**Background**

Our research group runs cereal trials in which spray treatments are compared plot by plot. A tractor sprayer leaves wheel tracks in the plots, and a hand lance gives an uneven dose. We need a plot spraying gantry: a bridge on wheels that stands over the crop, carries a short spray boom across it, and is pushed by hand to the next strip. We will build five a year for our own trial sites.

**Goals**

- Span a block 10 m wide with nothing standing in it, and spray at an even speed over the middle 8.5 m.
- Treat a strip 3 m wide in each pass.
- Run at up to 1.5 m/s, with doses from 200 to 400 L/ha.
- Spray 0.5 m above crops 0.75 to 0.85 m tall. The boom's height may vary by 60 mm along a pass.
- If the boom meets a stake or a person, it gives way at no more than 30 N at its end, and returns by itself.

**Constraints**

- Our flat fan tips stay: 110 degrees, 0.8 L/min at 3 bar, set 0.5 m apart.
- Liquid pressure is up to 6 bar. The boom carries 5 kg of liquid and added nozzles, and the carriage, at rest, a further load of 200 N.
- An emergency stop is in reach at both ends. From full speed the carriage stops within 150 mm.
- Two people move the gantry over paths that differ by up to 100 mm in height between wheels. Its mass is 150 kg.
- It comes apart for a van: no rigid piece is longer than 3.2 m.
- Supply is 400 V three-phase with neutral and earth, from a 16 A socket. The gantry also feeds the spray pump, and draws up to 620 W besides it.
- It works outdoors in spray and rain, to IP44.

**Design reasoning**

**What the crossing demands**

1. **The boom crosses and the bridge stands still.** A fixed 10 m boom on a rolling bridge would need 20 tips, and its dose would follow the walking speed. A 3 m boom needs six tips at 500 mm, and a motor sets its speed. Six tips give 4.8 L/min, so 200 to 400 L/ha calls for 1.33 to 0.67 m/s.

2. **The towers stand 12.05 m apart.** The even run needs room at both ends for starting and stopping. Between the two slow-down sensors the carriage covers 9.6 m. From its parking place it has 0.57 m to reach 1.5 m/s, which takes 1.5²/(2 × 0.57) = 2 m/s².

**A bridge that two people can push**

3. **A triangular truss carries the track.** It has three 50.8 x 2 chords, 240 mm between centres. A 150 x 150 x 4 square tube is about as stiff, but weighs 6.3 kg/m against about 3.8 kg/m for the truss with its couplers.
   - Second moment: 307 mm² × (2 × 69² + 139²) = 8.8 million mm⁴.
   - Dead load with track, belt and hose is about 63 N/m. Taken as simply supported, the bridge sags 28 mm, and the laden carriage, 130 N, adds 8 mm at mid-span.
   - Chord force at mid-span, with a further 200 N on the carriage: 2.14 kN m / 0.208 m = 10.3 kN, or 34 MPa in the single top chord.

4. **Conical couplers part it.** Four 2.5 m sections and one of 1.5 m join with cones and taper pins. Each lower chord pulls 5.1 kN, which puts about 34 MPa on its pin in double shear. A hammer is enough to part a joint.

5. **Each wheel has its own screw jack and brake.** The wheel base is 1.78 m. A jack lowers its corner by 50 mm and raises it by 120 mm. An M16 x 2 spindle under 600 N needs about 1.2 N m, or 10 N at the 120 mm crank. Its 2.5 degree lead holds without a lock.
   - Left unbraked on a 10% slope, the gantry would pull away with 173 × 9.81 × 0.1 = 170 N.
   - A knob on each fork therefore screws a plastic foot up to 9 mm into the tyre's tread, and a wing nut locks the screw, so that jolts can't turn it. Thread locker keeps the knob on its screw when the brake is released. At an assumed 300 N and a friction of 0.4, the four hold 4 × 300 × 0.4 = 480 N.

**Pulling the carriage evenly**

6. **The motor stays on the tower.** On the carriage, its 10 kg would add 6 mm of sag and drag a 400 V cable along. A toothed belt 25 mm wide pulls the carriage instead.

7. **One belt stage sits between motor and track pulley.** Directly on the 48-tooth pulley, 3.84 N m would pull only 50 N. Through 14 and 72 teeth it gives 3.84 × 72/14 × 0.95 / 0.0764 = 245 N.
   - Need: 27 kg, rotating parts included, at 2 m/s² is 54 N. We allow another 60 N for rollers, chain and belt guides.
   - 1.5 m/s needs 964 rpm, about 52 Hz on a six-pole motor.
   - Two belt runs at 250 N, with the peak pull of 365 N on top, load the 20 mm shaft 30 mm from the nearer bearing's centre: 26 N m, or 33 MPa in bending.

8. **Two facing channels guide the carriage.** Four acetal rollers run on the lower flanges, 400 mm apart. Two more, set in slots, run against the upper flanges so that the boom can't rock, and four run on the webs. Fish plates with a ledge keep the rails level at each joint.

**A boom that yields and comes back**

9. **A spring holds the boom in two notches.** A shear pin would also yield, but someone would have to replace it in the crop. The spring presses with 19.4 N/mm × 25.5 mm = 495 N, and the notches reach 46 mm either side of the pivot. The boom therefore swings at 23 N m, which is 17 N at its end. An emergency stop can pull the loaded boom off its seat with about 9 kg × 20 m/s² = 180 N, so the spring keeps it seated.

10. **Height is set by hand.** A square sleeve slides 120 mm on a hanger between two pins, and a knob clamps it. Tips stand 1,236 to 1,356 mm above the ground.

**Liquid, power and stopping**

11. **The hose enters a drag chain at mid-span.** This halves the chain, to 6.2 m. Its 100 mm bend is 8.3 times the hose's diameter. A regulator sits on the tower, and a second gauge on the boom shows what reaches the tips.

12. **A spring-applied brake stops the carriage.** Its 8 N m gives 8 × 72/14 / 0.0764 = 538 N at the belt. Limit sensors trip at least 140 mm before the rubber buffers.

13. **The beam's leads and hose lie outside the lattice.** They come off as one loom before the truss is parted. Motor, encoder and brake leads go separately to the drive.

**Making five a year**

- Truss: sawn 6061-T6 tube, notched and TIG welded in jigs. The sockets are welded while pinned to the jig's cones, so sections interchange.
- Plates: laser-cut 6061-T6, drilled and tapped where needed. Folded covers and box brackets are 5052-H32, which bends without cracking.
- Rails and troughs: sawn 6063-T6 channel.
- Jacks: zinc-plated steel, because their threads and forks take knocks and wet ground.
- Shafts, housings and rollers: turned.
- Belt guides, pulley guards, sleeve liners and boom seat: printed, which needs no mould.
- Bought: couplers, wheels, the wheel brakes' feet and knobs, brake motor, belts, pulleys, bearings, drag chain, nozzles, valve, enclosures and switchgear.

**Putting it up, and service**

1. Pin the base arms to the near T piece and clamp on the jacks.
2. Add tower and corner, the beam on trestles, then the far leg.
3. Fit stays, drive, idler and belt guides.
4. Hang the first track length, roll in the carriage, then hang the rest.
5. Thread, clamp and tension the belt.
6. Fit sensors, boom, guards, stop buttons and boxes, then tie on the loom.
7. Test earthing, stops and limits, then spray water.

To change the motor belt, take off the guard and the belt cap, then slide the motor 8 mm toward the shaft.

**Check against the brief**

- Clear block of 10 m: met, about 11.9 m.
- Even speed over 8.5 m: the length is met, with 9.6 m between the slow-down points; how even the speed is remains to be tested.
- Strip of 3 m: met, 6 × 0.5 m.
- Speed of 1.5 m/s: met by calculation.
- Dose: within the speed range; to be tested. The line may lose about 1 bar, so pressure is set by the boom's gauge.
- Crop height: met, 1.24 to 1.36 m against 1.25 to 1.35 m. The jacks make up for sag.
- Height variation of 60 mm: about 36 mm by calculation; play in the joints is still to be tested.
- Boom yields below 30 N: met by calculation for a steady push at its end, 17 N at first and 23 N at most without friction, about halfway through the swing. Friction, the blow at full speed and the return are to be tested. An obstacle less than about 1.335 × cos 40° = 1.02 m from the middle isn't cleared when the swing ends, and the drive then pushes on it: the boom needs a switch that stops the carriage, which isn't in the model yet.
- 5 kg and 200 N: met by calculation, with 34 MPa in the truss, against a yield strength of about 115 MPa beside its welds, and the 5 kg spread evenly along the boom.
- 6 bar: the pipe sees only 0.6 × 10.65 / 1.6 = 4 MPa; hoses, valve and fittings are to be tested.
- Stop within 150 mm: 56 mm of braking plus about 70 mm while relay and brake react; to be tested.
- Emergency stop at both ends: met, one on each tower.
- Uneven paths of 100 mm: met at rest, with 170 mm of jack stroke. Pushing the gantry over them, at an estimated 150 to 300 N, is to be tested.
- Mass of 150 kg: **missed**. We estimate about 173 kg, of which the wheel brakes are 0.6 kg; the track is the price of a steady boom. Before release we need your answer: can you accept this mass, or should we work out a lighter truss and track, which sag more? The model has the present ones, not lighter ones.
- Longest rigid piece of 3.2 m: met, 2.73 m.
- 620 W: about 530 W for the motor at an assumed 70% efficiency, 50 W at 24 V, and the inverter's losses; to be tested.
- Supply and pump: the supply is met, with a 16 A plug for three phases, neutral and earth. A switched socket feeds the pump, but whether the shared 6 A breaker can carry it isn't shown: we still need the pump's running and starting current from you.
- IP44: to be tested on the whole machine.

Besides the boom's missing switch, two weak spots remain. How well the wheel brakes grip a wet or soft tyre isn't known. Before release they are to be tested on a slope and in wind; until then the wheels must be chocked there as well. The far leg has no stays, so one person pushes at each end. Whether it bears an uneven push must be worked out before release; if not, it needs stays like the near tower's.

design.py (build123d, millimetres) builds the pieces and their assembly, and ends with product, the parts list, where each made piece names the folder of its shop programs. Its other words: bodies: what moves as one, the first standing still; joins: how the copies of a body hold; joints: a tree, each at 0 in the pose drawn; stops: copies that meet at the end of a range; couples: gears, screws, belts and cables; followers: pushed along until they touch; rolls: how it runs on the floor; springs: their two ends; cables: drawn only; order: each copy with the way it comes from, and how far; show: about six seconds of the product at work; along: threaded on before the wire is fixed; yearly: how many are made in a year; spec: the ratings, loads, sizes and flows of such a product; drives: what moves each axis; tools: tool points with their payload. Part 1 of 5:

FILE: design.py
"""Field plot spraying gantry: a truss bridge on four wheeled jacks, with a belt-drawn spray boom.

x runs along the wheel bases, y along the beam from the driven tower, z up.
"""
import math
from collections import namedtuple
from contextlib import ExitStack, contextmanager

from build123d import *


# Stock sheet and plate
SHEET = 1.52
PANEL = 3.04
PLATE = 6.35
HEAVY = 7.94

# Truss
SIDE = 240  # between chord centres
RISE = SIDE * math.sin(math.radians(60))
CHORD_D, CHORD_WALL = 50.8, 2
CHORD_R = CHORD_D / 2
BRACE_D, BRACE_WALL = 17.462, 1.5
NOTCH_R = CHORD_R + 0.05
VENT_D = 3
RUN, SHORT_RUN, LONG_RUN = 260, 150, 340  # what a diagonal covers along the chords
RUNG_IN, NODE_IN = 70, 80  # first rung and first node, from a section's end

# Stock conical truss coupler: weld-in socket, double cone and taper pin
SOCKET_D, SOCKET_L = 50, 40
SPIGOT_D, SPIGOT_L = 46.5, 5
CONE_D, CONE_TIP, CONE_DEPTH = 35, 29, 38  # the socket's taper
CONE_L, CONE_BORE = 34, 16
PIN_D, PIN_L, PIN_TAPER, PIN_PROUD, PIN_AT = 11, 65, 1 / 25, 5, 18  # its tip enters with 2.4 to spare, and one tap frees it
PIN_DRAW = 0.2  # the cone's holes lie so much nearer its middle, and the pins wedge it home
CLIP_HOLE, CLIP_AT = 2.5, 51.5

# Bridge and towers
SECTION, END_SECTION, TOWER_SECTION, TEE = 2500, 1500, 500, 600
BEAM = [SECTION] * 4 + [END_SECTION]
CORNER = 485  # from the node of a corner or T piece to its joint
BASE_Z = 380  # lower chords of the base
TEE_Z = BASE_Z + CORNER
CORNER_Z = TEE_Z + TOWER_SECTION
TOP_Z = CORNER_Z + CORNER
LOW_Z = TOP_Z - RISE
BEAM_Y = CORNER - RISE
SPAN = sum(BEAM) + 2 * BEAM_Y
BASE_Y = -RISE / 2
LEG_L = CORNER - SOCKET_L
LEG_OFFSET = (SIDE - RISE) / 2
ARM_CHORD = 505
ARM_END = TEE / 2 + SOCKET_L + ARM_CHORD
END_PLATE_R = 30

# Half couplers for 48 to 51 mm tube, and U-bolts with their saddles
COUPLER_H, COUPLER_W, COUPLER_R, COUPLER_STUD, COUPLER_EAR = 40, 30, 31, 39, 18
JACK_COUPLER_W, LEVER_L, LEVER_THREAD = 50, 63, 13
WING_STUD, LEVER_STUD = 18, 11  # what the swing bolt stands out of the strap
U_BOLT_D, U_BOLT_L = 6, 46
SADDLE_L, SADDLE_W, SADDLE_H, SADDLE_T = 68, 12, 16, 2
SADDLE_R = CHORD_R + SADDLE_T
U_BOLT_X = CHORD_R + U_BOLT_D / 2

# Stays: the coupler and the way that the foot points from it, under the beam and on the base
STAY_D, STAY_WALL = 47.625, 1.5
FOOT_REACH, FOOT_R, FOOT_TOE, FOOT_VENT = 55, 29, 15, 20
STAY_X = 475
STAYS = {"Left stay": ((-SIDE / 2, 178), 135, (-STAY_X, BASE_Y), 55), "Right stay": ((SIDE / 2, 48), -18, (STAY_X, BASE_Y), 180)}
STAY_TOP, STAY_BOTTOM = LOW_Z - COUPLER_H - PLATE, BASE_Z + RISE + COUPLER_H + PLATE

# Pneumatic wheel 3.00-4
WHEEL_D = 260  # diameter, inflated
WHEEL_W = 85  # tyre width, inflated
WHEEL_BEAD = 100  # rim diameter under the tyre's beads
WHEEL_RW = 55  # rim width between its flanges
WHEEL_MID = 37.5  # the tyre's middle above z = 0
WHEEL_THICK = 7  # tyre thickness at the tread
WHEEL_TREAD, WHEEL_BLOCKS = 2.5, 30  # depth of the tread, and blocks round each shoulder
WHEEL_HUB = 75  # hub length over the bearings' inner rings
WHEEL_BORE = 20  # bearings' bore, for the axle
WHEEL_SEAT = 47  # bearings' outside diameter
WHEEL_WIDE = 14  # width of one bearing
WHEEL_PCD = 78  # circle of the four rim bolts

# Thrust bearing 51101
THRUST_BORE = 12  # bore of the shaft washer
THRUST_OD = 26  # outside diameter of the housing washer
THRUST_H = 9  # height
THRUST_HB = 13  # bore of the housing washer, clear of the shaft
THRUST_R = 0.3  # smallest corner radius of the washers
THRUST_BALL = 4.762  # ball diameter
THRUST_N = 11  # balls

# R-clip
R_CLIP_D = 2  # wire diameter
R_CLIP_L = 41  # length overall
R_CLIP_PIN = 8.8  # diameter of the pin that the drawn clip sits on

# Standoff
STANDOFF_M = 3  # both threads, major diameter
STANDOFF_PITCH = 0.5  # thread pitch
STANDOFF_L = 10  # length of the hexagon, the height that it gives
STANDOFF_STUD = 6  # stud length
STANDOFF_AF = 5.5  # width across flats
STANDOFF_DEPTH = 6  # female thread depth

# Jacks
JACK_X = ARM_END + PLATE + COUPLER_H
JACK_CLAMPS = (410, 520)
AXLE_D, AXLE_BOLT = 19.95, 10
FORK_GAP, FORK_W, FORK_DROP, FORK_EYE, FORK_LEG, FORK_LAND = 105, 56, 146, 18, 4.76, 6
AXLE_SPACER_D, AXLE_SPACER_BORE, AXLE_SPACER_L = 25, 20.5, (FORK_GAP - WHEEL_HUB) / 2
FORK_Z = WHEEL_D / 2 + FORK_DROP + PLATE
# Wheel brake: a lug on the crown's outer edge, square to the tyre's radius, and a foot on a screw
BRAKE_LEAN, BRAKE_W = math.radians(20), 40
BRAKE_R = FORK_W / 2 * math.sin(BRAKE_LEAN) + FORK_DROP * math.cos(BRAKE_LEAN)  # from the axle to the lug
BRAKE_ROOT = FORK_DROP * math.sin(BRAKE_LEAN) - FORK_W / 2 * math.cos(BRAKE_LEAN)  # from the screw to the crown
BRAKE_FOOT_D, BRAKE_FOOT_H, BRAKE_STUD, BRAKE_THREAD = 30, 10, 50, 15
POST_D, POST_WALL, POST_Z, POST_L = 48.3, 1.6, 365, 317
POST_LUG_W, POST_LUG_T, POST_LUG_FROM, POST_LUG_TO = 46, 4.76, 16, COUPLER_H - 0.3
RAM_D, RAM_WALL, RAM_L = 44.45, 2, 306
JACK_IN, JACK_OUT = 50, 120
GUIDE_Z, GUIDE_SLOT = 378, 6.4
SPINDLE, SPINDLE_PITCH, SPINDLE_L, RELIEF_D, RELIEF_W = 16, 2, 214, 13, 4
STOP_PIN, SPINDLE_PIN_L, HANGER_PIN_L = 5, 28, 40
JACK_NUT_D, JACK_NUT_HEAD, JACK_NUT_L, JACK_NUT_IN = 40.2, 43, 16, 8
CAP_D, CAP_H, CAP_SPIGOT_D, CAP_SPIGOT_L = 47.5, 4, 44.7, 10
HEAD_D, JOURNAL_D, JOURNAL_L = 24, 11.9, 45
JACK_NUT_Z, THRUST_Z = FORK_Z + RAM_L - JACK_NUT_IN, POST_Z + POST_L - CAP_SPIGOT_L - THRUST_H
HEAD_H = THRUST_Z - JACK_NUT_Z - JACK_NUT_L - JACK_IN  # the nut stops at the spindle's head, and at its cross pin
SPINDLE_PIN_AT = JACK_NUT_Z - JACK_OUT - STOP_PIN / 2 - THRUST_Z
CRANK_HUB_D, CRANK_HUB_L, CRANK_PLAY, CRANK_PIN, CRANK_PIN_Z = 20, 26, 0.3, 4, 10
CRANK_R, CRANK_EYE, CRANK_TIP = 120, 14, 10
CRANK_KNOB_D, CRANK_KNOB_H = 30, 34
CRANK_ANGLES = (-66, -25)

# Track
BAR_W, BAR_FROM, BAR_TO = 25.4, -158, 223
BAR_Z = LOW_Z - SADDLE_R - PLATE
BAR_BAYS = (1, 4, 7)
RAIL_H, RAIL_FLANGE, RAIL_WALL, RAIL_X = 50.8, 22.225, 2, 76  # two channels that face each other
RAIL_Z = BAR_Z - RAIL_H
RAIL_Y, RAIL_GAP = 45, 0.5
ACCESS_AT, ACCESS_D = 900, 13  # lets a key and the rollers' screws through the far rails
FISH_H, FISH_LEDGE, FISH_WALL, FISH_L, FISH_SCREWS = 41.275, 15.875, 3, 100, (14, 40)
CHAIN_W, CHAIN_H, CHAIN_R, CHAIN_INSIDE = 34, 20, 100, (25, 15)  # drag chain
CHAIN_END_L, CHAIN_FOOT, CHAIN_SCREW = 30, 2, 12.5
# Up to the chain's fixed end the trough guides both its runs; beyond, a shallow one carries on the top of the lower run
TROUGH_W, TROUGH_H, GLIDE_H, TROUGH_WALL, TROUGH_X, TROUGH_FROM = 41.275, 44.45, 25.4, 1.2, 202, 35
TROUGH_Z = BAR_Z + PLATE + TROUGH_WALL
FEED_AT, FEED_L = 720, 726  # the chain's fixed end, and the deep trough's end
PACKER_D, PACKER_WALL = 19.05, 2
SPLICE_W, SPLICE_H, SPLICE_WALL, SPLICE_L = 44.45, 15.875, 1.5, 50
END_BAR_Y, TONGUE_W, TONGUE_L = 95, 24, 170
SENSOR_AT = (92, 156)  # along the tongue
SENSOR_D, SENSOR_L, SENSOR_OUT = 12, 60, 3.5
STOP_T, STOP_AT, STOP_SCREW, STOP_PLAY = 12.7, 12, 13, 1
BUFFER_D, BUFFER_H, BUFFER_STUD, BUFFER_DROP = 50, 50, 28, 18  # takes the 30 J of a run at full speed in half its height
GUIDE_BAYS = ((0, 3), (0, 7), (1, 1), (1, 5), (1, 8), (2, 2), (2, 6), (3, 1), (3, 5), (3, 8), (4, 2))  # section and bay
GUIDE_WALL, GUIDE_HALF, GUIDE_REACH, GUIDE_SHOE, GUIDE_WASHER = 8, 16, 48, 28, 2

# Drive: T10 belts, hidden by the guard
BELT_PITCH, BELT_BACK, BELT_LAND, TOOTH_H, TOOTH_ROOT, TOOTH_TIP = 10, 1, 1, 2.5, 5.3, 3.5
GROOVE_H, GROOVE_MOUTH, GROOVE_FLOOR = 2.7, 6.6, 3.8
MOTOR_TEETH, LARGE_TEETH, TRACK_TEETH, MOTOR_BELT_TEETH = 14, 72, 48, 95
MOTOR_BELT_W, TRACK_BELT_W, MOTOR_BELT_X = 16, 25, -67.5  # the motor belt passes between its pulley and the tower's chord
PULLEY_PLAY, PULLEY_FLANGE, PULLEY_HUB_D, PULLEY_HUB_L = 4, 1.5, 38, 14
SHAFT_Y, SHAFT_Z, MOTOR_DIP = -96, 1671, 10
SHAFT_D, SHAFT_TOP, SHAFT_TAIL, COLLAR_D, COLLAR_L = 20, 70, -53, 25, 9
KEY_W, KEY_L, KEY_SEAT, KEYWAY_TOP = 6, 20, 3.5, 2.8  # DIN 6885
KEY_AT = (57, -40)
MAIN_BEARING = (20, 28.6, 47, 14)  # 6204: bore, inner ring, outside, width
HOUSING_D, HOUSING_HALF, HOUSING_LIP, HOUSING_BORE, FLANGE_D, FLANGE_T = 58, 22, 2, 41, 100, 10
HOUSING_PCD, HOUSING_ANGLE = 88, 65
TENSION, TENSION_LEFT = 18, 3  # the idler's stroke, and what remains of it with the belt tight
CIRCLIP_T, CIRCLIP_GROOVE_D, CIRCLIP_GROOVE_W = 1.75, 49.5, 1.85  # DIN 472
BEARING_AT = (HOUSING_LIP - HOUSING_HALF, HOUSING_LIP - HOUSING_HALF + MAIN_BEARING[3] + COLLAR_L)
CIRCLIP_AT = BEARING_AT[1] + MAIN_BEARING[3]
DRIVE_CLAMPS, IDLER_CLAMPS = (1562, 1752), (1590, 1745)  # the couplers' screw heads stand outside the motor belt's runs
PLATE_EDGE, IDLER_MARGIN, IDLER_H = -32, 22, 206
PLATE_NOSE = 76  # half height of the nose that closes the pulley guard's side
TENSION_BLOCK, TENSION_BLOCK_L, TENSION_Y = 15.875, 32, -42
MOTOR_FLANGE, MOTOR_PCD, MOTOR_SPIGOT, MOTOR_SHAFT, MOTOR_SHAFT_L = 120, 100, 80, 19, 40  # IEC 80 B14
MOTOR_D, MOTOR_NECK, MOTOR_BACK, MOTOR_L = 160, 30, 160, 262
MOTOR_IN, MOTOR_OUT = 8, 3  # slid in, the motor leaves 14 of slack, which lifts its belt over the flange
STATOR_D, ROTOR_D, STATOR_FROM, STATOR_TO = 120, 78, -45, -145
TERMINAL_W, TERMINAL_H, TERMINAL_TOP, TERMINAL_Z, TERMINAL_ENTRY = 70, 90, 124, -124, 102
BRAKE_D, BRAKE_L, ENCODER_D, ENCODER_L = 103, 44, 58, 22
BRAKE_LEAD, ENCODER_LEAD, GROMMET_D, GROMMET_WALL = -190, -215, 10, 4.3

# Guard and hoods
GUARD_X, GUARD_BOTTOM, GUARD_END, GUARD_TOE = -150, 1540, -422, -5
GUARD_HIGH, GUARD_LOW = 1820, 1726
BEND_R = 2
HOOD_W, HOOD_L, HOOD_DEEP, HOOD_SHALLOW = 140, 198, 98, 50
HOOD_BOLT_Z, STRAP_W, STRAP_L = 1800, 25.4, 78
BAFFLE_Y, BAFFLE_W, BAFFLE_NOTCH = -35, 94, (28, 204)  # closes the guard toward the beam
SHIELD_WALL, SHIELD_FOOT = 2.5, 5  # printed guards
SHIELD_HALF, SHIELD_FRONT, SHIELD_DEPTH, SHIELD_SCREW, SHIELD_EAR = 85, 97, 73.5, (30, 92), 7
SHIELD_SLOT, SHIELD_SLOT_AT, SHIELD_LIP = 8, 75.5, 24  # ISO 13857
BELT_CAP_R, BELT_CAP_DEPTH, BELT_CAP_EAR, BELT_CAP_SCREW = 121.5, 36, 7, (55, 108)

# Carriage, inside the track
CARRIAGE_Y, WHEELBASE = 500, 400
BLOCK_W, BLOCK_H, BLOCK_L, BLOCK_HOLE, BLOCK_HOLE_AT = 88.9, 41.275, 60, 18, (17, 13)
BLOCK_Z = SHAFT_Z - TRACK_TEETH * BELT_PITCH / (2 * math.pi) - BELT_BACK - BLOCK_H
DECK_W, DECK_L, DECK_SCREW, DECK_WINDOW, DECK_WINDOW_Y = 118, WHEELBASE + BLOCK_L, 33, (58, 260), -30
DECK_Z = BLOCK_Z - HEAVY
ROLLER_D, SIDE_ROLLER_D, ROLLER_W, ROLLER_LIP, ROLLER_BORE = 45, 56, 12, 3, 16
ROLLER_BEARING = (6, 10.2, 19, 6)  # 626
ROLLER_CLIP_T, ROLLER_GROOVE_D, ROLLER_GROOVE_W = 1, 20, 1.1  # DIN 472
ROLLER_CLIP_AT = ROLLER_LIP + ROLLER_BEARING[3]
ROLLER_SPACER_D, ROLLER_SPACER_BORE, ROLLER_SPACER_L, ROLLER_FOOT_D, ROLLER_FOOT_L = 9.4, 6.2, 14, 14, 3
ROLLER_Z, KEEPER_Z = RAIL_Z + RAIL_WALL + ROLLER_D / 2, BAR_Z - RAIL_WALL - ROLLER_D / 2
ROLLER_SET = 4  # slots set two keeper rollers against the upper flanges, and the side rollers against the webs
SIDE_ROLLERS = [(side * (RAIL_X - RAIL_WALL - SIDE_ROLLER_D / 2), y) for side in (-1, 1) for y in (-135, 100)]
KEEPER_Y, KEEPER_W, KEEPER_H = 150, 30, 44
CLAMP_W, CLAMP_GROOVE, CLAMP_GROOVES, CLAMP_SCREW_X, CLAMP_SCREW_Y = 57.15, 5.556, 6, 22, 20
CLAMP_TAIL_W, CLAMP_TAIL_GAP = 18, 1
TOW_D, TOW_WALL, TOW_BEND = 19.05, 3, 80
TOW_X, TOW_Y, TOW_ROOT, TOW_SEAT = 245, 325, -45, 40
TOW_Z, TOW_ROOT_Z = TROUGH_Z + 2 * CHAIN_R, DECK_Z - TOW_D / 2
TOW_H = TOW_Z - PLATE - TOW_ROOT_Z
BUFFER_Y = RAIL_Y + STOP_AT + STOP_T / 2 + BUFFER_H
TRAVEL = (BUFFER_Y - CARRIAGE_Y + DECK_L / 2, SPAN - BUFFER_Y - CARRIAGE_Y - DECK_L / 2)

# Boom
HANGER_W, HANGER_WALL, HANGER_L, HANGER_Y = 31.75, 3, 224, 708
SLEEVE_W, SLEEVE_WALL, SLEEVE_L, SLEEVE_Z = 41.275, 2.5, 76, 1334
LINER_L, LINER_RIM, LINER_PLAY = 20, 2, 0.2
HANGER_X = -LINER_PLAY  # the knob presses it against one side of the liners, which leaves the boom no play
BOOM_LIFT = 120
BOSS_D, BOSS_L, KNOB_STUD = 19.05, 12, 20
CARRIER_W, CARRIER_WALL, CARRIER_L, CARRIER_Z = 25.4, 2, 1640, 1385
PIVOT_HOLE, CORE_W, CORE_L = 10.2, 20.637, 120
# A spring on an eye bolt presses the carrier with 500 N into two notches. The boom swings back from an obstacle at 23 N m,
# tilts at 30 N m, and comes back square and level by itself
SEAT_HALF, SEAT_H, SEAT_OUT, SEAT_RIDGE, SEAT_RECESS, SEAT_CHEEK, SEAT_WINDOW = 46, 54, 26, 14, 3, 6, (40, 34)
SEAT_RAMP, SEAT_LIP, BOOM_SWING, BOOM_TILT = 35, 30, 40, 8
PIVOT_AT, PIVOT_PIN, PIVOT_PIN_L, PIVOT_LUG_W, PIVOT_LUG_R = 14, 10, 50, 32, 11
EYE_D, EYE_T, EYE_PLAY, EYE_BOLT_L, EYE_THREAD = 20, 12, 0.1, 180, 32  # DIN 444
SPRING_D, SPRING_WIRE, SPRING_COILS, SPRING_FREE, SPRING_L = 37, 5, 10, 129.5, 104  # the nut starts on the eye bolt with the spring still slack
CUP_RIM, CUP_D, CUP_BORE = 3, 26, 10.5
BOOM_GIVE = round(SEAT_HALF * math.sin(math.radians(BOOM_SWING)) - (SEAT_OUT - PIVOT_AT) * (1 - math.cos(math.radians(BOOM_SWING))), 1)
CUP_L = (SPRING_L - BOOM_GIVE) / 2  # the cups meet at the end of the swing
LARGE_WASHER_D, LARGE_WASHER_T = 30, 2.5  # ISO 7093
BOOM_Y = HANGER_Y - SEAT_OUT - (SLEEVE_W + CARRIER_W) / 2
GRIP_L, GRIP_WALL = 100, 1.5  # marks where one hand lifts the boom
GAUGE_D, GAUGE_DEPTH, GAUGE_UP, GAUGE_PORT = 49, 27.5, 32, (20, 12)  # EN 837-1
PIPE_D, PIPE_WALL, PIPE_FROM, PIPE_TO, PIPE_Z, OUTLET_D = 21.3, 1.6, -1335, 1290, 1351, 9.5  # half-inch pipe
NOZZLES, NOZZLE_PITCH = 6, 500
NOZZLE_X = [(k - (NOZZLES - 1) / 2) * NOZZLE_PITCH for k in range(NOZZLES)]
NOZZLE_DROP, NOZZLE_CAP_L, NOZZLE_TIP_L = 62, 30, 23
HOLDER_X, HOLDER_T, HOLDER_W, HOLDER_BORE = (-800, -300, 300, 800), 12.7, 38, 22
HOLDER_Z = PIPE_Z - (HOLDER_BORE - PIPE_D) / 2  # the set screw lifts the pipe to the top of the bore
HOLDER_TOP = CARRIER_Z - CARRIER_W / 2 - HOLDER_Z
PORT_D, PORT_PITCH, PORT_L, WATERWAY = 13.157, 1.337, 8, 6  # G1/4
VALVE_X, VALVE_Y, VALVE_L, VALVE_H, VALVE_SCREW, FILTER_L = -45, 420, 44, 32, 14, 58
ELBOW_OUT, ELBOW_TAIL, COUPLING_TAIL = 12, 32, 56
HOSE_D, HOSE_OFF = 12, 19
TIE_X, TIE_W, TIE_T = (-780, -520, -260), 4.8, 1.2

# What is tied to the near tower's inner and outer chord: diameter and direction from the chord
LEAD_D = 6
RISERS = {"hose": (HOSE_D, 66)} | {name: (LEAD_D, 84 + 13 * k) for k, name in enumerate(["valve", "far stop", "far limit", "far slow", "near slow", "near limit"])}
LEADS = {name: (LEAD_D, 13 * k - 35) for k, name in enumerate(["near stop", "brake", "encoder"])}
RISER_TIES, LEAD_TIES, STOP_TIE = (915, 1115, 1412), (1115, 1312), 1480
LOOM_TURN, LOOM_BAYS = -86, (0, 2, 3, 5, 6, 8)  # the risers go on outside the beam's far lower chord, tied in these bays
LOOM_STEP, LOOM_RAMP = 11, 70  # they step out over U-bolts and pins

# Boxes
BOX_X, BOX_Z, BOX_W, BOX_H = -515, 950, 450, 300
TOP_BOX_W, TOP_BOX_H = 300, 150
NUT_H = 5.2  # ISO 4032 M6; four such nuts keep the boxes apart
TOP_BOX_AT = ((TOP_BOX_W - BOX_W) / 2, (BOX_H + TOP_BOX_H) / 2 + NUT_H)
BOX_BASE, BOX_LID, BOX_WALL, BOX_R, BOX_POST, BOX_BOSS, BOX_THREAD = 120, 50, 3, 8, 11, 12, 10
BRACKET_X, BRACKET_W, BRACKET_T, BRACKET_R, BRACKET_OVER, BRACKET_UP = (-610, -390), 44, HEAVY, 15, 55, 430
BRACKET_TOE = 42
BOX_SCREW_Z = 126
BRACKET_LEAN = math.radians(30)
BRACKET_Y = BASE_Y - SADDLE_R * math.cos(BRACKET_LEAN) + BRACKET_OVER * math.sin(BRACKET_LEAN) + (BRACKET_R + BRACKET_T) * (1 - math.cos(BRACKET_LEAN))
BRACKET_Z = BASE_Z + RISE + SADDLE_R * math.sin(BRACKET_LEAN) + BRACKET_OVER * math.cos(BRACKET_LEAN) + (BRACKET_R + BRACKET_T) * math.sin(BRACKET_LEAN)
PANEL_HOLE = 22.3  # IEC 60947-5-1
BUTTONS = [(x, y) for y in (-8, -50, -92) for x in (-23, 22)]
LAMPS, SPEED_KNOB, MAIN_SWITCH = [(82, -73), (130, -73)], (130, -25), (-142, 62)
GLAND_D, GLAND_H, GLAND_HOLE = 20, 28, 20.4
GLANDS = {"mains": (-185, 95), "motor": (-140, 95), "earth": (150, 42)}
SOCKETS = {"encoder": (-100, 95), "near stop": (40, 95), "brake": (146, 95),
           "near slow": (-62, 42), "far slow": (-30, 42), "near limit": (2, 42), "far limit": (34, 42), "far stop": (66, 42), "valve": (104, 42)}
M12_HOLE, M12_FLANGE, M12_TAIL, M12_REACH, M12_PLUG_L, M12_BEND, M12_ARM = 16.2, 4, 15, 8, 45, 26, 29  # IEC 61076-2-101, A-coded
OUTLET_AT, OUTLET_SCREW, OUTLET_OUT = (12, 83), 28, 92
PLUG_AT = (-1750, -150, 31)
EARTH_Z = 720
LINK_SCREWS, LINK_WINDOW = [(x, z) for x in (-110, 110) for z in (-35, 35)], (120, 50)  # between the two boxes
GASKET, GASKET_WINDOW, GASKET_T = (250, 104), (190, 70), 8  # squeezed by 35%
CHASSIS_W, CHASSIS_H, CHASSIS_EDGE = 400, 216, 10
CHASSIS_WINDOW, CHASSIS_WINDOW_AT = (172, 126), (-12, -33)  # lightens the plate between inverter and board
DIN_W, DIN_H, DIN_L, DIN_SCREW, DIN_AT = 35, 7.5, 270, 128, (55, 55)  # EN 60715
INVERTER, INVERTER_AT, INVERTER_SCREW = (72, 128, 108), (-140, -26), 70
BOARD_W, BOARD_H, BOARD_T, BOARD_EDGE, BOARD_AT = 90, 64, 1.6, 5, (125, -55)
BOARD_PLUG_X, BOARD_PLUG_Y = 21, 25
STATION_W, STATION_BASE, STATION_H, STATION_WALL, STATION_FIX = 68, 27, 53, 2.5, (20, 27)
MOUNT_W, MOUNT_BOLT = 78, 54
STOP_BUTTON_Z, REGULATOR_Z, REGULATOR_FACING = 1468, 660, -45

PITCHES = {3: 0.5, 4: 0.7, 5: 0.8, 6: 1, 8: 1.25, 10: 1.5, 12: 1, 16: 2, 20: 1.5}  # M12 and M20 are the fine threads of sensors and glands
CLEAR = {3: 3.4, 4: 4.5, 5: 5.5, 6: 6.6, 8: 9, 10: 11}
WASHER_T, CLINCH_D = 1.6, 5.4
CAP_HEADS = {4: (7, 3), 5: (8.5, 4), 6: (10, 5), 10: (16, 8)}  # ISO 4762: head, key
LOW_HEADS = {6: (10, 4, 4)}  # DIN 7984: head, key, height
HEX_HEADS = {6: (10, 4), 10: (16, 6.4)}  # ISO 4017: across flats, height
BUTTON_HEADS = {3: (5.7, 2), 4: (7.6, 2.5), 5: (9.5, 3), 6: (10.5, 4)}  # ISO 7380
LOW, HIGH = (Align.CENTER, Align.CENTER, Align.MIN), (Align.CENTER, Align.CENTER, Align.MAX)
X, Y, Z = Vector(1, 0, 0), Vector(0, 1, 0), Vector(0, 0, 1)

# A hole from a point along a direction. A tapped one has its thread's diameter; a blind one is drilled on beyond the thread.
Bore = namedtuple("Bore", "at along d depth tapped blind", defaults=(False, False))


def at(origin, z=Z, x=None):
    return Plane(origin, x_dir=x, z_dir=z).location


def polar(r, degrees, about=(0, 0)):
    return about[0] + r * math.cos(math.radians(degrees)), about[1] + r * math.sin(math.radians(degrees))


def pitch_radius(teeth):
    return teeth * BELT_PITCH / (2 * math.pi)


def motor_centres():
    r1, r2, centres = pitch_radius(LARGE_TEETH), pitch_radius(MOTOR_TEETH), SIDE
    for _ in range(20):
        lean = math.asin((r1 - r2) / centres)
        centres += (MOTOR_BELT_TEETH * BELT_PITCH - 2 * centres * math.cos(lean) - r1 * (math.pi + 2 * lean) - r2 * (math.pi - 2 * lean)) / 2
    return centres


def stay_ends(name):
    top, top_angle, bottom, bottom_angle = STAYS[name]
    return Vector(*polar(FOOT_REACH, bottom_angle, bottom), STAY_BOTTOM), Vector(*polar(FOOT_REACH, top_angle, top), STAY_TOP)


def guard_top(y):
    """Height of the guard's inner face."""
    return GUARD_LOW + (y - GUARD_END) * GUARD_SLOPE


MOTOR_CENTRES = motor_centres()
MOTOR_AT = polar(MOTOR_CENTRES, 180 + MOTOR_DIP, (SHAFT_Y, SHAFT_Z))
GUARD_SLOPE = (GUARD_HIGH - GUARD_LOW) / (PLATE_EDGE - GUARD_END)
GUARD_DEPTH = -COUPLER_H - GUARD_X
HOUSING_SCREWS = [polar(HOUSING_PCD / 2, a) for a in (HOUSING_ANGLE, 180 - HOUSING_ANGLE, 180 + HOUSING_ANGLE, -HOUSING_ANGLE)]
CHORDS = [(-SIDE / 2, 0), (0, RISE), (SIDE / 2, 0)]
JOINTS_Y = [BEAM_Y + sum(BEAM[:k]) for k in range(len(BEAM) + 1)]
RAIL_L = {"near": SECTION + BEAM_Y - RAIL_Y - RAIL_GAP / 2, "middle": SECTION - RAIL_GAP, "far": END_SECTION + BEAM_Y - RAIL_Y - RAIL_GAP / 2}
NEAR_TROUGH_L, GLIDE_L, FAR_TROUGH_L = RAIL_L["near"] - TROUGH_FROM, RAIL_L["middle"] - FEED_L, END_SECTION - 2 * NODE_IN
CLAMP_SCREWS = [(i * CLAMP_SCREW_X, j * CLAMP_SCREW_Y) for i in (-1, 1) for j in (-1, 1)]
BOARD_HOLES = [(i * (BOARD_W / 2 - BOARD_EDGE), j * (BOARD_H / 2 - BOARD_EDGE)) for i in (-1, 1) for j in (-1, 1)]
CHASSIS_HOLES = [(i * (CHASSIS_W / 2 - CHASSIS_EDGE), j * (CHASSIS_H / 2 - CHASSIS_EDGE)) for i in (-1, 1) for j in (-1, 1)]
STATION_HOLES = [STATION_FIX, (-STATION_FIX[0], -STATION_FIX[1])]
SLOT_ENDS = (GUIDE_Z - FORK_Z - JACK_IN - 2, GUIDE_Z - FORK_Z + JACK_OUT + 2)
SHIELD_SCREWS = [(i * SHIELD_SCREW[0], j * SHIELD_SCREW[1]) for i in (-1, 1) for j in (-1, 1)]
BELT_CAP_SCREWS = [(BELT_CAP_SCREW[0], j * BELT_CAP_SCREW[1]) for j in (-1, 1)]
RAIL_NUTS = [(DIN_AT[0] + i * DIN_SCREW, DIN_AT[1]) for i in (-1, 1)]
INVERTER_NUTS = [(INVERTER_AT[0], INVERTER_AT[1] + j * INVERTER_SCREW) for j in (-1, 1)]

# Drilled holes, in each piece's own coordinates. The drive plates and the guard have their origin on the shaft.
VENT_BORES = [Bore((0, BRACE_D / 2, 0), -Y, VENT_D, BRACE_D / 2)]
POST_BORES = [Bore((POST_D / 2, 0, GUIDE_Z - POST_Z), -X, CLEAR[6], 2 * POST_WALL)]
SPINDLE_BORES = [Bore((JOURNAL_D / 2, 0, THRUST_H + CAP_SPIGOT_L + CAP_H + CRANK_PLAY + CRANK_PIN_Z), -X, CRANK_PIN, JOURNAL_D), Bore((SPINDLE / 2, 0, SPINDLE_PIN_AT), -X, STOP_PIN, SPINDLE)]
CRANK_HUB_BORES = [Bore((CRANK_HUB_D / 2, 0, CRANK_PIN_Z), -X, CRANK_PIN, CRANK_HUB_D)]
CRANK_BORES = [Bore((CRANK_R, 0, PLATE), -Z, 8, PLATE, True)]
BRAKE_BORES = [Bore((0, 0, PLATE), -Z, 8, PLATE, True)]
AXLE_BORES = [Bore((0, 0, FORK_GAP), -Z, AXLE_BOLT, 19, True, True), Bore((0, 0, 0), Z, AXLE_BOLT, 19, True, True)]
BAR_BORES = [Bore((i * SIDE / 2 + j * U_BOLT_X, 0, PLATE), -Z, CLEAR[6], PLATE) for i in (-1, 1) for j in (-1, 1)]
STRAP_BORES = [Bore((i * U_BOLT_X, 0, PLATE), -Z, CLEAR[6], PLATE) for i in (-1, 1)]
SENSOR_BORES = [Bore((0, y, PLATE), -Z, SENSOR_D, PLATE, True) for y in SENSOR_AT]
TROUGH_BORES = [Bore((FEED_AT, j * CHAIN_SCREW, 0), Z, CLEAR[4], TROUGH_WALL) for j in (-1, 1)]
RAIL_BORES = {kind: [Bore((RAIL_L[kind] + RAIL_GAP / 2 - x, 0, 0), Z, CLEAR[5], RAIL_WALL) for x in FISH_SCREWS] for kind in ("near", "middle")}
RAIL_BORES["near"] += [Bore((STOP_AT, j * STOP_SCREW, 0), Z, CLEAR[6], RAIL_WALL) for j in (-1, 1)]
RAIL_BORES["far"] = [Bore((RAIL_L["far"] - STOP_AT, j * STOP_SCREW, 0), Z, CLEAR[6], RAIL_WALL) for j in (-1, 1)] + [Bore((ACCESS_AT, 0, 0), Z, ACCESS_D, RAIL_WALL)]
FISH_BORES = [Bore((i * x, 0, FISH_WALL + RAIL_H / 2), Y, CLEAR[5], FISH_WALL) for i in (-1, 1) for x in FISH_SCREWS]
STOP_HALF = RAIL_X - RAIL_WALL
STOP_BORES = [Bore((0, -BUFFER_DROP, STOP_T), -Z, 10, STOP_T, True)] + [Bore((i * STOP_HALF, j * STOP_SCREW, STOP_T / 2), X * -i, 6, 16, True, True) for i in (-1, 1) for j in (-1, 1)]
GUARD_BORES = [Bore((y - SHAFT_Y, GUARD_BOTTOM - SHAFT_Z, HEAVY / 2), Y, 4, 11, True, True) for y in (-390, -90)] + [
    Bore((y - SHAFT_Y, guard_top(y) - SHAFT_Z, HEAVY / 2), Vector(GUARD_SLOPE, -1, 0).normalized(), 4, 11, True, True) for y in (-390, -270)]
IDLER_BORES = [Bore((x, y, HEAVY), -Z, 5, HEAVY, True) for x, y in SHIELD_SCREWS]
DRIVE_BORES = GUARD_BORES + IDLER_BORES + [Bore((x, y, HEAVY), -Z, 5, HEAVY, True) for x, y in BELT_CAP_SCREWS]
HOUSING_BORES = [Bore((x, y, FLANGE_T), -Z, 6, FLANGE_T, True) for x, y in HOUSING_SCREWS]
TENSION_BORES = [Bore((TENSION_BLOCK / 2, 0, 0), -X, 6, TENSION_BLOCK, True)]
DECK_BORES = [Bore((i * DECK_SCREW, j * WHEELBASE / 2, HEAVY), -Z, CLEAR[6], HEAVY) for i in (-1, 1) for j in (-1, 1)] + [
    Bore((VALVE_X, VALVE_Y - CARRIAGE_Y + j * VALVE_SCREW, HEAVY), -Z, CLEAR[4], HEAVY) for j in (-1, 1)]
BLOCK_BORES = [Bore((i * BLOCK_W / 2, 0, ROLLER_Z - BLOCK_Z), X * -i, 6, 17, True, True) for i in (-1, 1)] + [
    Bore((i * DECK_SCREW, 0, 0), Z, 6, 15, True, True) for i in (-1, 1)] + [
    Bore((x, y, BLOCK_H), -Z, 5, 11, True, True) for x, y in CLAMP_SCREWS] + [
    Bore((BLOCK_W / 2, j * BLOCK_HOLE_AT[0], BLOCK_HOLE_AT[1]), -X, BLOCK_HOLE, BLOCK_W) for j in (-1, 1)]
HANGER_STOPS = (SLEEVE_Z - LINER_RIM - STOP_PIN / 2, SLEEVE_Z + SLEEVE_L + LINER_RIM + BOOM_LIFT + STOP_PIN / 2)
HANGER_BORES = [Bore((HANGER_W / 2, 0, z - DECK_Z + HANGER_L), -X, STOP_PIN, HANGER_W) for z in HANGER_STOPS]
SLEEVE_BORES = [Bore((SLEEVE_W / 2, 0, SLEEVE_L / 2), -X, CLEAR[8], SLEEVE_WALL)]
BOSS_BORES = [Bore((0, 0, BOSS_L), -Z, 8, BOSS_L, True)]
PIVOT_BORES = [Bore((PIVOT_AT, 0, PLATE), -Z, PIVOT_PIN - 0.02, PLATE)]
CORE_BORES = [Bore((0, CORE_W / 2, 0), -Y, PIVOT_HOLE, CORE_W)]
CARRIER_BORES = [Bore((0, CARRIER_W / 2, 0), -Y, PIVOT_HOLE, CARRIER_W)] + [
    Bore((x, 0, j * CARRIER_W / 2), Z * -j, d, CARRIER_WALL) for x in HOLDER_X for j, d in [(-1, CLEAR[5]), (1, CAP_HEADS[5][0] + 1)]]
PIPE_BORES = [Bore((x, 0, -PIPE_D / 2), Z, OUTLET_D, PIPE_D / 3) for x in NOZZLE_X]
HOLDER_BORES = [Bore((0, 0, HOLDER_T), -Z, HOLDER_BORE, HOLDER_T), Bore((0, HOLDER_TOP, HOLDER_T / 2), -Y, 5, 12, True), Bore((0, -HOLDER_W / 2, HOLDER_T / 2), Y, 5, 10, True)]
CHASSIS_BORES = [Bore((x, y, PANEL), -Z, CLINCH_D, PANEL) for x, y in RAIL_NUTS + INVERTER_NUTS] + [
    Bore((BOARD_AT[0] + x, BOARD_AT[1] + y, PANEL), -Z, 3, PANEL, True) for x, y in BOARD_HOLES]


def pilot(bore):
    """Diameter and full-size depth of the drill."""
    pitch = PITCHES[bore.d] if bore.tapped else 0
    return round(bore.d - pitch + 0.01, 1), bore.depth + 2 * pitch * bore.blind


def drilled(bores):
    tools = []
    for bore in bores:
        (d, depth), r = pilot(bore), bore.d / 2
        point = [(d / 2, bore.depth), (d / 2, depth), (0, depth + 0.3 * d)] if bore.blind else [(0, bore.depth)]
        tools.append(at(bore.at, bore.along) * Solid.revolve(half_section([(0, 0), (r, 0), (r, bore.depth), *point]).face(), 360, Axis.Z))
    return tools


def half_section(profile):
    with BuildSketch(Plane.XZ) as section:
        Polygon(*profile, align=None)
    return section.sketch


def stepped(bore, *steps, edge=0.5):
    """Half section of a turned piece from its steps (diameter, from, to), with both ends chamfered."""
    points = [p for d, low, high in steps for p in ((d / 2, low), (d / 2, high))]
    (r0, z0), (r1, z1) = points[0], points[-1]
    return [(bore / 2, z0), (r0 - edge, z0), (r0, z0 + edge), *points[1:-1], (r1, z1 - edge), (r1 - edge, z1), (bore / 2, z1)]


def lever(r1, r2, length):
    turn = math.degrees(math.acos((r1 - r2) / length))
    with BuildSketch() as outline:
        with BuildLine():
            large = ThreePointArc(polar(r1, turn), (-r1, 0), polar(r1, -turn))
            small = ThreePointArc(polar(r2, -turn, (length, 0)), (length + r2, 0), polar(r2, turn, (length, 0)))
            Line(large @ 1, small @ 0)
            Line(small @ 1, large @ 0)
        make_face()
    return outline.sketch


def taut(circles):
    """What a band encloses that is drawn tight round circles (centre, radius), given anticlockwise."""
    pairs = list(zip(circles, circles[1:] + circles[:1]))
    turns = [math.degrees(math.atan2(b[1] - a[1], b[0] - a[0]) - math.acos((ra - rb) / math.dist(a, b))) for (a, ra), (b, rb) in pairs]
    with BuildSketch() as outline:
        with BuildLine():
            for k, ((a, ra), (b, rb)) in enumerate(pairs):
                CenterArc(a, ra, turns[k - 1], (turns[k] - turns[k - 1]) % 360)
                Line(polar(ra, turns[k], a), polar(rb, turns[k], b))
        make_face()
    return outline.sketch


def on_chord(d, degrees, chord=(0, 0)):
    return polar(CHORD_R + d / 2 + 0.1, degrees, chord)


def flange(a, b, height):
    """A flange folded up along the edge a to b of a sheet that lies on its left."""
    along, outer = Vector(b) - Vector(a), BEND_R + SHEET
    with BuildPart() as fold:
        with BuildSketch(Plane(Vector(a), x_dir=along.cross(Z), z_dir=-along)):
            with Locations((0, outer)):
                Circle(outer)
                Circle(BEND_R, mode=Mode.SUBTRACT)
            Rectangle(outer, outer, align=Align.MIN, mode=Mode.INTERSECT)
            with Locations((BEND_R, outer)):
                Rectangle(SHEET, height - outer, align=Align.MIN)
        extrude(amount=-along.length)
    return fold.part


# Half sections of the turned pieces
SOCKET = [(CONE_TIP / 2, CONE_DEPTH), (CONE_D / 2, 0), *stepped(CONE_TIP, (SOCKET_D, 0, SOCKET_L), (SPIGOT_D, SOCKET_L, SOCKET_L + SPIGOT_L))[1:]]
CONE_END = (CONE_D - (CONE_D - CONE_TIP) * (CONE_L - 1) / CONE_DEPTH) / 2
CONE = [(CONE_BORE / 2, -CONE_L), (CONE_END - 1, -CONE_L), (CONE_END, 1 - CONE_L), (CONE_D / 2, 0), (CONE_END, CONE_L - 1), (CONE_END - 1, CONE_L), (CONE_BORE / 2, CONE_L)]
JACK_CAP = stepped(THRUST_BORE, (CAP_SPIGOT_D, -CAP_SPIGOT_L, 0), (CAP_D, 0, CAP_H))
JACK_NUT = stepped(SPINDLE, (JACK_NUT_D, 0, JACK_NUT_IN), (JACK_NUT_HEAD, JACK_NUT_IN, JACK_NUT_L))
JACK_SPINDLE = stepped(0, (SPINDLE, -SPINDLE_L, -HEAD_H), (HEAD_D, -HEAD_H, 0), (JOURNAL_D, 0, JOURNAL_L), edge=1.2)
CRANK_HUB = stepped(THRUST_BORE, (CRANK_HUB_D, 0, CRANK_HUB_L))
AXLE = stepped(0, (AXLE_D, 0, FORK_GAP))
AXLE_SPACER = stepped(AXLE_SPACER_BORE, (AXLE_SPACER_D, 0, AXLE_SPACER_L), edge=0.3)
ROLLER_SPACER = stepped(ROLLER_SPACER_BORE, (ROLLER_FOOT_D, 0, ROLLER_FOOT_L), (ROLLER_SPACER_D, ROLLER_FOOT_L, ROLLER_SPACER_L), edge=0.2)
SPRING_CUP = stepped(CUP_BORE, (SPRING_D, -CUP_RIM, 0), (CUP_D, 0, CUP_L))
ROLLER_SEAT, HOUSING_SEAT, SHAFT_SEAT = ROLLER_BEARING[2] - 0.08, MAIN_BEARING[2] - 0.02, SHAFT_D + 0.01  # the housing is bored N7, the shafts turned k6
ROLLER, SIDE_ROLLER = [[*stepped(ROLLER_BORE, (d, 0, ROLLER_W), edge=1)[:-1], (ROLLER_SEAT / 2 + 0.5, ROLLER_W), (ROLLER_SEAT / 2, ROLLER_W - 0.5), (ROLLER_SEAT / 2, ROLLER_LIP), (ROLLER_BORE / 2, ROLLER_LIP)]
                       for d in (ROLLER_D, SIDE_ROLLER_D)]
HOUSING = [*stepped(HOUSING_BORE, (HOUSING_D, -HOUSING_HALF, 0), (FLANGE_D, 0, FLANGE_T), (HOUSING_D, FLANGE_T, HOUSING_HALF))[:-1],
           (HOUSING_SEAT / 2 + 0.5, HOUSING_HALF), (HOUSING_SEAT / 2, HOUSING_HALF - 0.5), (HOUSING_SEAT / 2, BEARING_AT[0]), (HOUSING_BORE / 2, BEARING_AT[0])]
DRIVE_SHAFT, IDLER_SHAFT = [stepped(0, (SHAFT_SEAT, tail, BEARING_AT[1] - COLLAR_L), (COLLAR_D, BEARING_AT[1] - COLLAR_L, BEARING_AT[1]), (SHAFT_SEAT, BEARING_AT[1], SHAFT_TOP), edge=1) for tail in (SHAFT_TAIL, -HOUSING_HALF)]

# Flat faces of the guard and the hood, up to their bends
GUARD_INSET = BEND_R * math.hypot(1, GUARD_SLOPE)
GUARD_FACE = [(y - SHAFT_Y, z - SHAFT_Z) for y, z in [
    (PLATE_EDGE, GUARD_HIGH - GUARD_INSET), (GUARD_END + 2 * BEND_R, guard_top(GUARD_END + 2 * BEND_R) - GUARD_INSET), (GUARD_END + BEND_R, GUARD_LOW - 2 * BEND_R), (GUARD_END + BEND_R, GUARD_BOTTOM + 2 * BEND_R),
    (GUARD_END + 2 * BEND_R, GUARD_BOTTOM + BEND_R), (PLATE_EDGE, GUARD_BOTTOM + BEND_R), (PLATE_EDGE, GUARD_BOTTOM + 2 * BEND_R), (GUARD_TOE, GUARD_BOTTOM + 2 * BEND_R)]]
GUARD_FOLDS = (0, 2, 4)
HOOD_HALF = HOOD_W / 2 - BEND_R - SHEET
HOOD_FACE = [(-HOOD_HALF, HOOD_L), (-HOOD_HALF, 2 * BEND_R), (BEND_R - HOOD_HALF, BEND_R), (HOOD_HALF - BEND_R, BEND_R), (HOOD_HALF, 2 * BEND_R), (HOOD_HALF, HOOD_L)]
HOOD_FOLDS = (0, 2, 4)
HOOD_Z = TOP_Z + CHORD_R + BEND_R + SHEET
HOOD_HOLE = HOOD_Z - HOOD_BOLT_Z

# The box bracket's slanted leg, from the end of its bend, and the bracket's holes
BRACKET_SLANT = BRACKET_OVER + SIDE + BRACKET_TOE
BRACKET_LEG = Plane(Location(Vector(math.sin(BRACKET_LEAN), 0, 1 - math.cos(BRACKET_LEAN)) * (BRACKET_R + BRACKET_T), (0, -math.degrees(BRACKET_LEAN), 0)))
BRACKET_BORES = [Bore((BRACKET_Z - z, 0, 0), Z, CLEAR[6], BRACKET_T) for z in (EARTH_Z, BOX_Z - BOX_SCREW_Z, BOX_Z + BOX_SCREW_Z)] + [
    Bore(BRACKET_LEG.from_local_coords((BRACKET_OVER + chord + side * U_BOLT_X, 0)), BRACKET_LEG.z_dir, CLEAR[6], BRACKET_T) for chord in (0, SIDE) for side in (-1, 1)]


# Truss pieces

def make_tube(d, wall, length):
    with BuildPart() as tube:
        with BuildSketch():
            Circle(d / 2)
            Circle(d / 2 - wall, mode=Mode.SUBTRACT)
        extrude(amount=length)
    return tube.part


def make_turned(profile, bores=()):
    with BuildPart() as piece:
        revolve(half_section(profile), Axis.Z)
        if bores:
            add(drilled(bores), mode=Mode.SUBTRACT)
    return piece.part


def make_beam_chord():
    return make_tube(CHORD_D, CHORD_WALL, SECTION - 2 * SOCKET_L)


def make_end_chord():
    return make_tube(CHORD_D, CHORD_WALL, END_SECTION - 2 * SOCKET_L)


def make_tower_chord():
    return make_tube(CHORD_D, CHORD_WALL, TOWER_SECTION - 2 * SOCKET_L)


def make_tee_chord():
    return make_tube(CHORD_D, CHORD_WALL, TEE - 2 * SOCKET_L)


def make_arm_chord():
    return make_tube(CHORD_D, CHORD_WALL, ARM_CHORD)


def mitred_chord(length):
    with BuildPart() as chord:
        add(make_tube(CHORD_D, CHORD_WALL, length + CHORD_D))
        split(bisect_by=Plane((0, 0, length), z_dir=(-1, 0, 1)), keep=Keep.BOTTOM)
    return chord.part


def make_outer_corner_chord():
    return mitred_chord(LEG_L)


def make_inner_corner_chord():
    return mitred_chord(LEG_L - RISE)


def make_tee_leg():
    with BuildPart() as leg:
        with BuildSketch(Plane.YZ):
            Circle(CHORD_R)
            Circle(CHORD_R - CHORD_WALL, mode=Mode.SUBTRACT)
        extrude(amount=LEG_L)
        with Locations((LEG_L, LEG_OFFSET)):
            Cylinder(NOTCH_R, 2 * CHORD_D, mode=Mode.SUBTRACT)
    return leg.part


def notched_brace(run):
    length = math.hypot(run, SIDE)
    with BuildPart() as brace:
        with BuildSketch(Plane.YZ):
            Circle(BRACE_D / 2)
            Circle(BRACE_D / 2 - BRACE_WALL, mode=Mode.SUBTRACT)
        extrude(amount=length / 2, both=True)
        with Locations(*[at((end * length / 2, 0, 0), (run, 0, SIDE), Y) for end in (-1, 1)]):
            Cylinder(NOTCH_R, SIDE, mode=Mode.SUBTRACT)
        add(drilled(VENT_BORES), mode=Mode.SUBTRACT)
    return brace.part


def make_rung():
    return notched_brace(0)


def make_diagonal():
    return notched_brace(RUN)


def make_short_diagonal():
    return notched_brace(SHORT_RUN)


def make_long_diagonal():
    return notched_brace(LONG_RUN)


def make_end_plate():
    with BuildPart() as plate:
        with BuildSketch():
            Polygon(*CHORDS[::-1], align=None)
            offset(amount=END_PLATE_R)
            with Locations(*[(0, z - BASE_Z) for z in JACK_CLAMPS]):
                Circle(CLEAR[10] / 2, mode=Mode.SUBTRACT)
        extrude(amount=PLATE)
    return plate.part


def stay_cut(name):
    """A stay's length and mitre."""
    bottom, top = stay_ends(name)
    return (top - bottom).length, (top - bottom).get_angle(Z)


def mitred_stay(name):
    length, mitre = stay_cut(name)
    level = Z.rotate(Axis.Y, -mitre)
    with BuildPart() as stay:
        with Locations((0, 0, -STAY_D)):
            add(make_tube(STAY_D, STAY_WALL, length + 2 * STAY_D))
        split(bisect_by=Plane((0, 0, 0), z_dir=level), keep=Keep.TOP)
        split(bisect_by=Plane((0, 0, length), z_dir=level), keep=Keep.BOTTOM)
    return stay.part


def make_left_stay():
    return mitred_stay("Left stay")


def make_right_stay():
    return mitred_stay("Right stay")


def make_stay_foot():
    with BuildPart() as foot:
        extrude(lever(FOOT_R, FOOT_TOE, FOOT_REACH), amount=PLATE)
        Hole(FOOT_VENT / 2)
        with Locations((FOOT_REACH, 0)):
            Hole(CLEAR[10] / 2)
    return foot.part


# Jacks

def make_jack_post():
    with BuildPart() as post:
        add(make_tube(POST_D, POST_WALL, POST_L))
        add(drilled(POST_BORES), mode=Mode.SUBTRACT)
    return post.part


def make_post_lug():
    """The upper coupler stands on it, and its edge at the end plate keeps the post from turning."""
    with BuildPart() as lug:
        with BuildSketch():
            with Locations((POST_LUG_FROM, 0)):
                RectangleRounded(POST_LUG_TO - POST_LUG_FROM, POST_LUG_W, 1.5, align=(Align.MIN, Align.CENTER))
            Circle(POST_D / 2, mode=Mode.SUBTRACT)
        extrude(amount=POST_LUG_T)
    return lug.part


def make_jack_cap():
    return make_turned(JACK_CAP)


def make_jack_ram():
    with BuildPart() as ram:
        add(make_tube(RAM_D, RAM_WALL, RAM_L))
        with BuildSketch(Plane.YZ):
            with Locations((0, sum(SLOT_ENDS) / 2)):
                SlotCenterToCenter(SLOT_ENDS[1] - SLOT_ENDS[0], GUIDE_SLOT, rotation=90)
        extrude(amount=RAM_D, mode=Mode.SUBTRACT)
    return ram.part


def make_jack_nut():
    return make_turned(JACK_NUT)

def make_jack_spindle():
    with BuildPart() as spindle:
        add(make_turned(JACK_SPINDLE, SPINDLE_BORES))
        with BuildSketch(Plane.XY.offset(-HEAD_H)):  # thread relief
            Circle(SPINDLE / 2)
            Circle(RELIEF_D / 2, mode=Mode.SUBTRACT)
        extrude(amount=-RELIEF_W, mode=Mode.SUBTRACT)
    return spindle.part


def make_crank_hub():
    return make_turned(CRANK_HUB, CRANK_HUB_BORES)


def make_crank_arm():
    with BuildPart() as arm:
        extrude(lever(CRANK_EYE, CRANK_TIP, CRANK_R), amount=PLATE)
        add(drilled(CRANK_BORES), mode=Mode.SUBTRACT)
    return arm.part


def make_fork_crown():
    with BuildPart() as crown:
        with BuildSketch():
            RectangleRounded(FORK_W, FORK_GAP + 2 * (FORK_LEG + FORK_LAND), 3)
            Circle(5, mode=Mode.SUBTRACT)  # drains the ram
        extrude(amount=PLATE)
    return crown.part


def make_fork_leg():
    with BuildPart() as leg:
        with BuildSketch():
            with BuildLine():
                Polyline((FORK_EYE, 0), (FORK_W / 2, FORK_DROP / 2), (FORK_W / 2, FORK_DROP), (-FORK_W / 2, FORK_DROP), (-FORK_W / 2, FORK_DROP / 2), (-FORK_EYE, 0))
                ThreePointArc((-FORK_EYE, 0), (0, -FORK_EYE), (FORK_EYE, 0))
            make_face()
            Circle(CLEAR[AXLE_BOLT] / 2, mode=Mode.SUBTRACT)
        extrude(amount=FORK_LEG)
    return leg.part


def make_axle():
    return make_turned(AXLE, AXLE_BORES)


def make_axle_spacer():
    return make_turned(AXLE_SPACER)


def make_brake_lug():
    """Its mitred end lies against the fork crown's edge, its underside faces the tyre."""
    with BuildPart() as lug:
        with BuildSketch(Plane.XZ):
            Polygon((-BRAKE_W / 2, 0), (BRAKE_ROOT, 0), (BRAKE_ROOT + PLATE * math.tan(BRAKE_LEAN), PLATE), (-BRAKE_W / 2, PLATE), align=None)
        extrude(amount=BRAKE_W / 2, both=True)
        add(drilled(BRAKE_BORES), mode=Mode.SUBTRACT)
    return lug.part


# Track

def channel(width, height, wall, length, bores=()):
    with BuildPart() as section:
        with BuildSketch(Plane.YZ):
            Rectangle(width, height, align=(Align.CENTER, Align.MIN))
            with Locations((0, wall)):
                Rectangle(width - 2 * wall, height, align=(Align.CENTER, Align.MIN), mode=Mode.SUBTRACT)
        extrude(amount=length)
        if bores:
            add(drilled(bores), mode=Mode.SUBTRACT)
    return section.part


def make_near_rail():
    return channel(RAIL_H, RAIL_FLANGE, RAIL_WALL, RAIL_L["near"], RAIL_BORES["near"])


def make_middle_rail():
    return channel(RAIL_H, RAIL_FLANGE, RAIL_WALL, RAIL_L["middle"], RAIL_BORES["middle"])


def make_far_rail():
    return channel(RAIL_H, RAIL_FLANGE, RAIL_WALL, RAIL_L["far"], RAIL_BORES["far"])


def make_near_trough():
    return channel(TROUGH_W, TROUGH_H, TROUGH_WALL, NEAR_TROUGH_L)


def make_middle_trough():
    return channel(TROUGH_W, TROUGH_H, TROUGH_WALL, RAIL_L["middle"])


def make_feed_trough():
    return channel(TROUGH_W, TROUGH_H, TROUGH_WALL, FEED_L, TROUGH_BORES)


def make_short_glide_trough():
    return channel(TROUGH_W, GLIDE_H, TROUGH_WALL, GLIDE_L)


def make_long_glide_trough():
    return channel(TROUGH_W, GLIDE_H, TROUGH_WALL, RAIL_L["middle"])


def make_far_trough():
    return channel(TROUGH_W, GLIDE_H, TROUGH_WALL, FAR_TROUGH_L)


def make_trough_splice():
    return channel(SPLICE_W, SPLICE_H, SPLICE_WALL, SPLICE_L)


def make_trough_packer():
    return make_tube(PACKER_D, PACKER_WALL, CHAIN_H)


def make_cross_bar():
    with BuildPart() as bar:
        with Locations(((BAR_FROM + BAR_TO) / 2, 0)):
            Box(BAR_TO - BAR_FROM, BAR_W, PLATE, align=LOW)
        add(drilled(BAR_BORES), mode=Mode.SUBTRACT)
    return bar.part


def make_sensor_bar():
    with BuildPart() as bar:
        with BuildSketch() as outline:
            with Locations(((BAR_FROM + BAR_TO) / 2, 0)):
                Rectangle(BAR_TO - BAR_FROM, BAR_W)
            Rectangle(TONGUE_W, TONGUE_L, align=(Align.CENTER, Align.MIN))
            fillet(outline.vertices(), 4)
        extrude(amount=PLATE)
        add(drilled(BAR_BORES + SENSOR_BORES), mode=Mode.SUBTRACT)
    return bar.part


def make_fish_plate():
    """An angle, plug-welded to one rail and screwed to the next: both stand on its ledge and lie against its leg."""
    with BuildPart() as plate:
        with BuildSketch(Plane.YZ):
            Rectangle(FISH_LEDGE, FISH_WALL, align=Align.MIN)
            Rectangle(FISH_WALL, FISH_H, align=Align.MIN)
        extrude(amount=FISH_L / 2, both=True)
        add(drilled(FISH_BORES), mode=Mode.SUBTRACT)
    return plate.part


def make_end_stop():
    """Screwed between the rails' webs; the belt passes through its notch."""
    with BuildPart() as stop:
        with BuildSketch() as outline:
            Rectangle(2 * STOP_HALF, RAIL_H - 2 * (RAIL_WALL + STOP_PLAY))
            with Locations((0, -BUFFER_DROP)):
                Rectangle(BUFFER_D, BUFFER_D)
            with Locations((0, BUFFER_D / 2 - BUFFER_DROP)):
                Rectangle(TRACK_BELT_W + 2 * PULLEY_PLAY, RAIL_H, align=(Align.CENTER, Align.MIN), mode=Mode.SUBTRACT)
            fillet(outline.vertices(), 3)
        extrude(amount=STOP_T)
        add(drilled(STOP_BORES), mode=Mode.SUBTRACT)
    return stop.part


def make_belt_guide():
    """Hangs from a coupler; the teeth of the belt's return run slide on its ramped shoe."""
    shoe = SHAFT_Z + pitch_radius(TRACK_TEETH) - BELT_LAND - TOOTH_H - (TOP_Z - COUPLER_H)
    heel, half = GUIDE_REACH - GUIDE_SHOE, COUPLER_W / 2
    with BuildPart() as guide:
        with BuildSketch(Plane.YZ.offset(GUIDE_HALF)):
            Polygon((-half, 0), (-half, -GUIDE_WALL), (heel, shoe - GUIDE_WALL), (GUIDE_REACH, shoe - GUIDE_WALL), (GUIDE_REACH, shoe), (half, 0), align=None)
        extrude(amount=GUIDE_WALL - 2)
        with BuildSketch(Plane.YZ):
            Rectangle(COUPLER_W, GUIDE_WALL, align=(Align.CENTER, Align.MAX))
            with Locations((heel + GUIDE_SHOE / 2, shoe - GUIDE_WALL)):
                Trapezoid(GUIDE_SHOE, GUIDE_WALL, 45, align=(Align.CENTER, Align.MIN))
        extrude(amount=GUIDE_HALF, both=True)
        Cylinder(CLEAR[10] / 2, GUIDE_WALL, align=HIGH, mode=Mode.SUBTRACT)
    return guide.part


# Drive and idler

def plate_nose():
    root = PLATE_EDGE - SHAFT_Y
    with BuildSketch() as nose:
        Polygon((root, -SHIELD_HALF), (SHIELD_FRONT, -PLATE_NOSE), (SHIELD_FRONT, PLATE_NOSE), (root, SHIELD_HALF), align=None)
    return nose.sketch
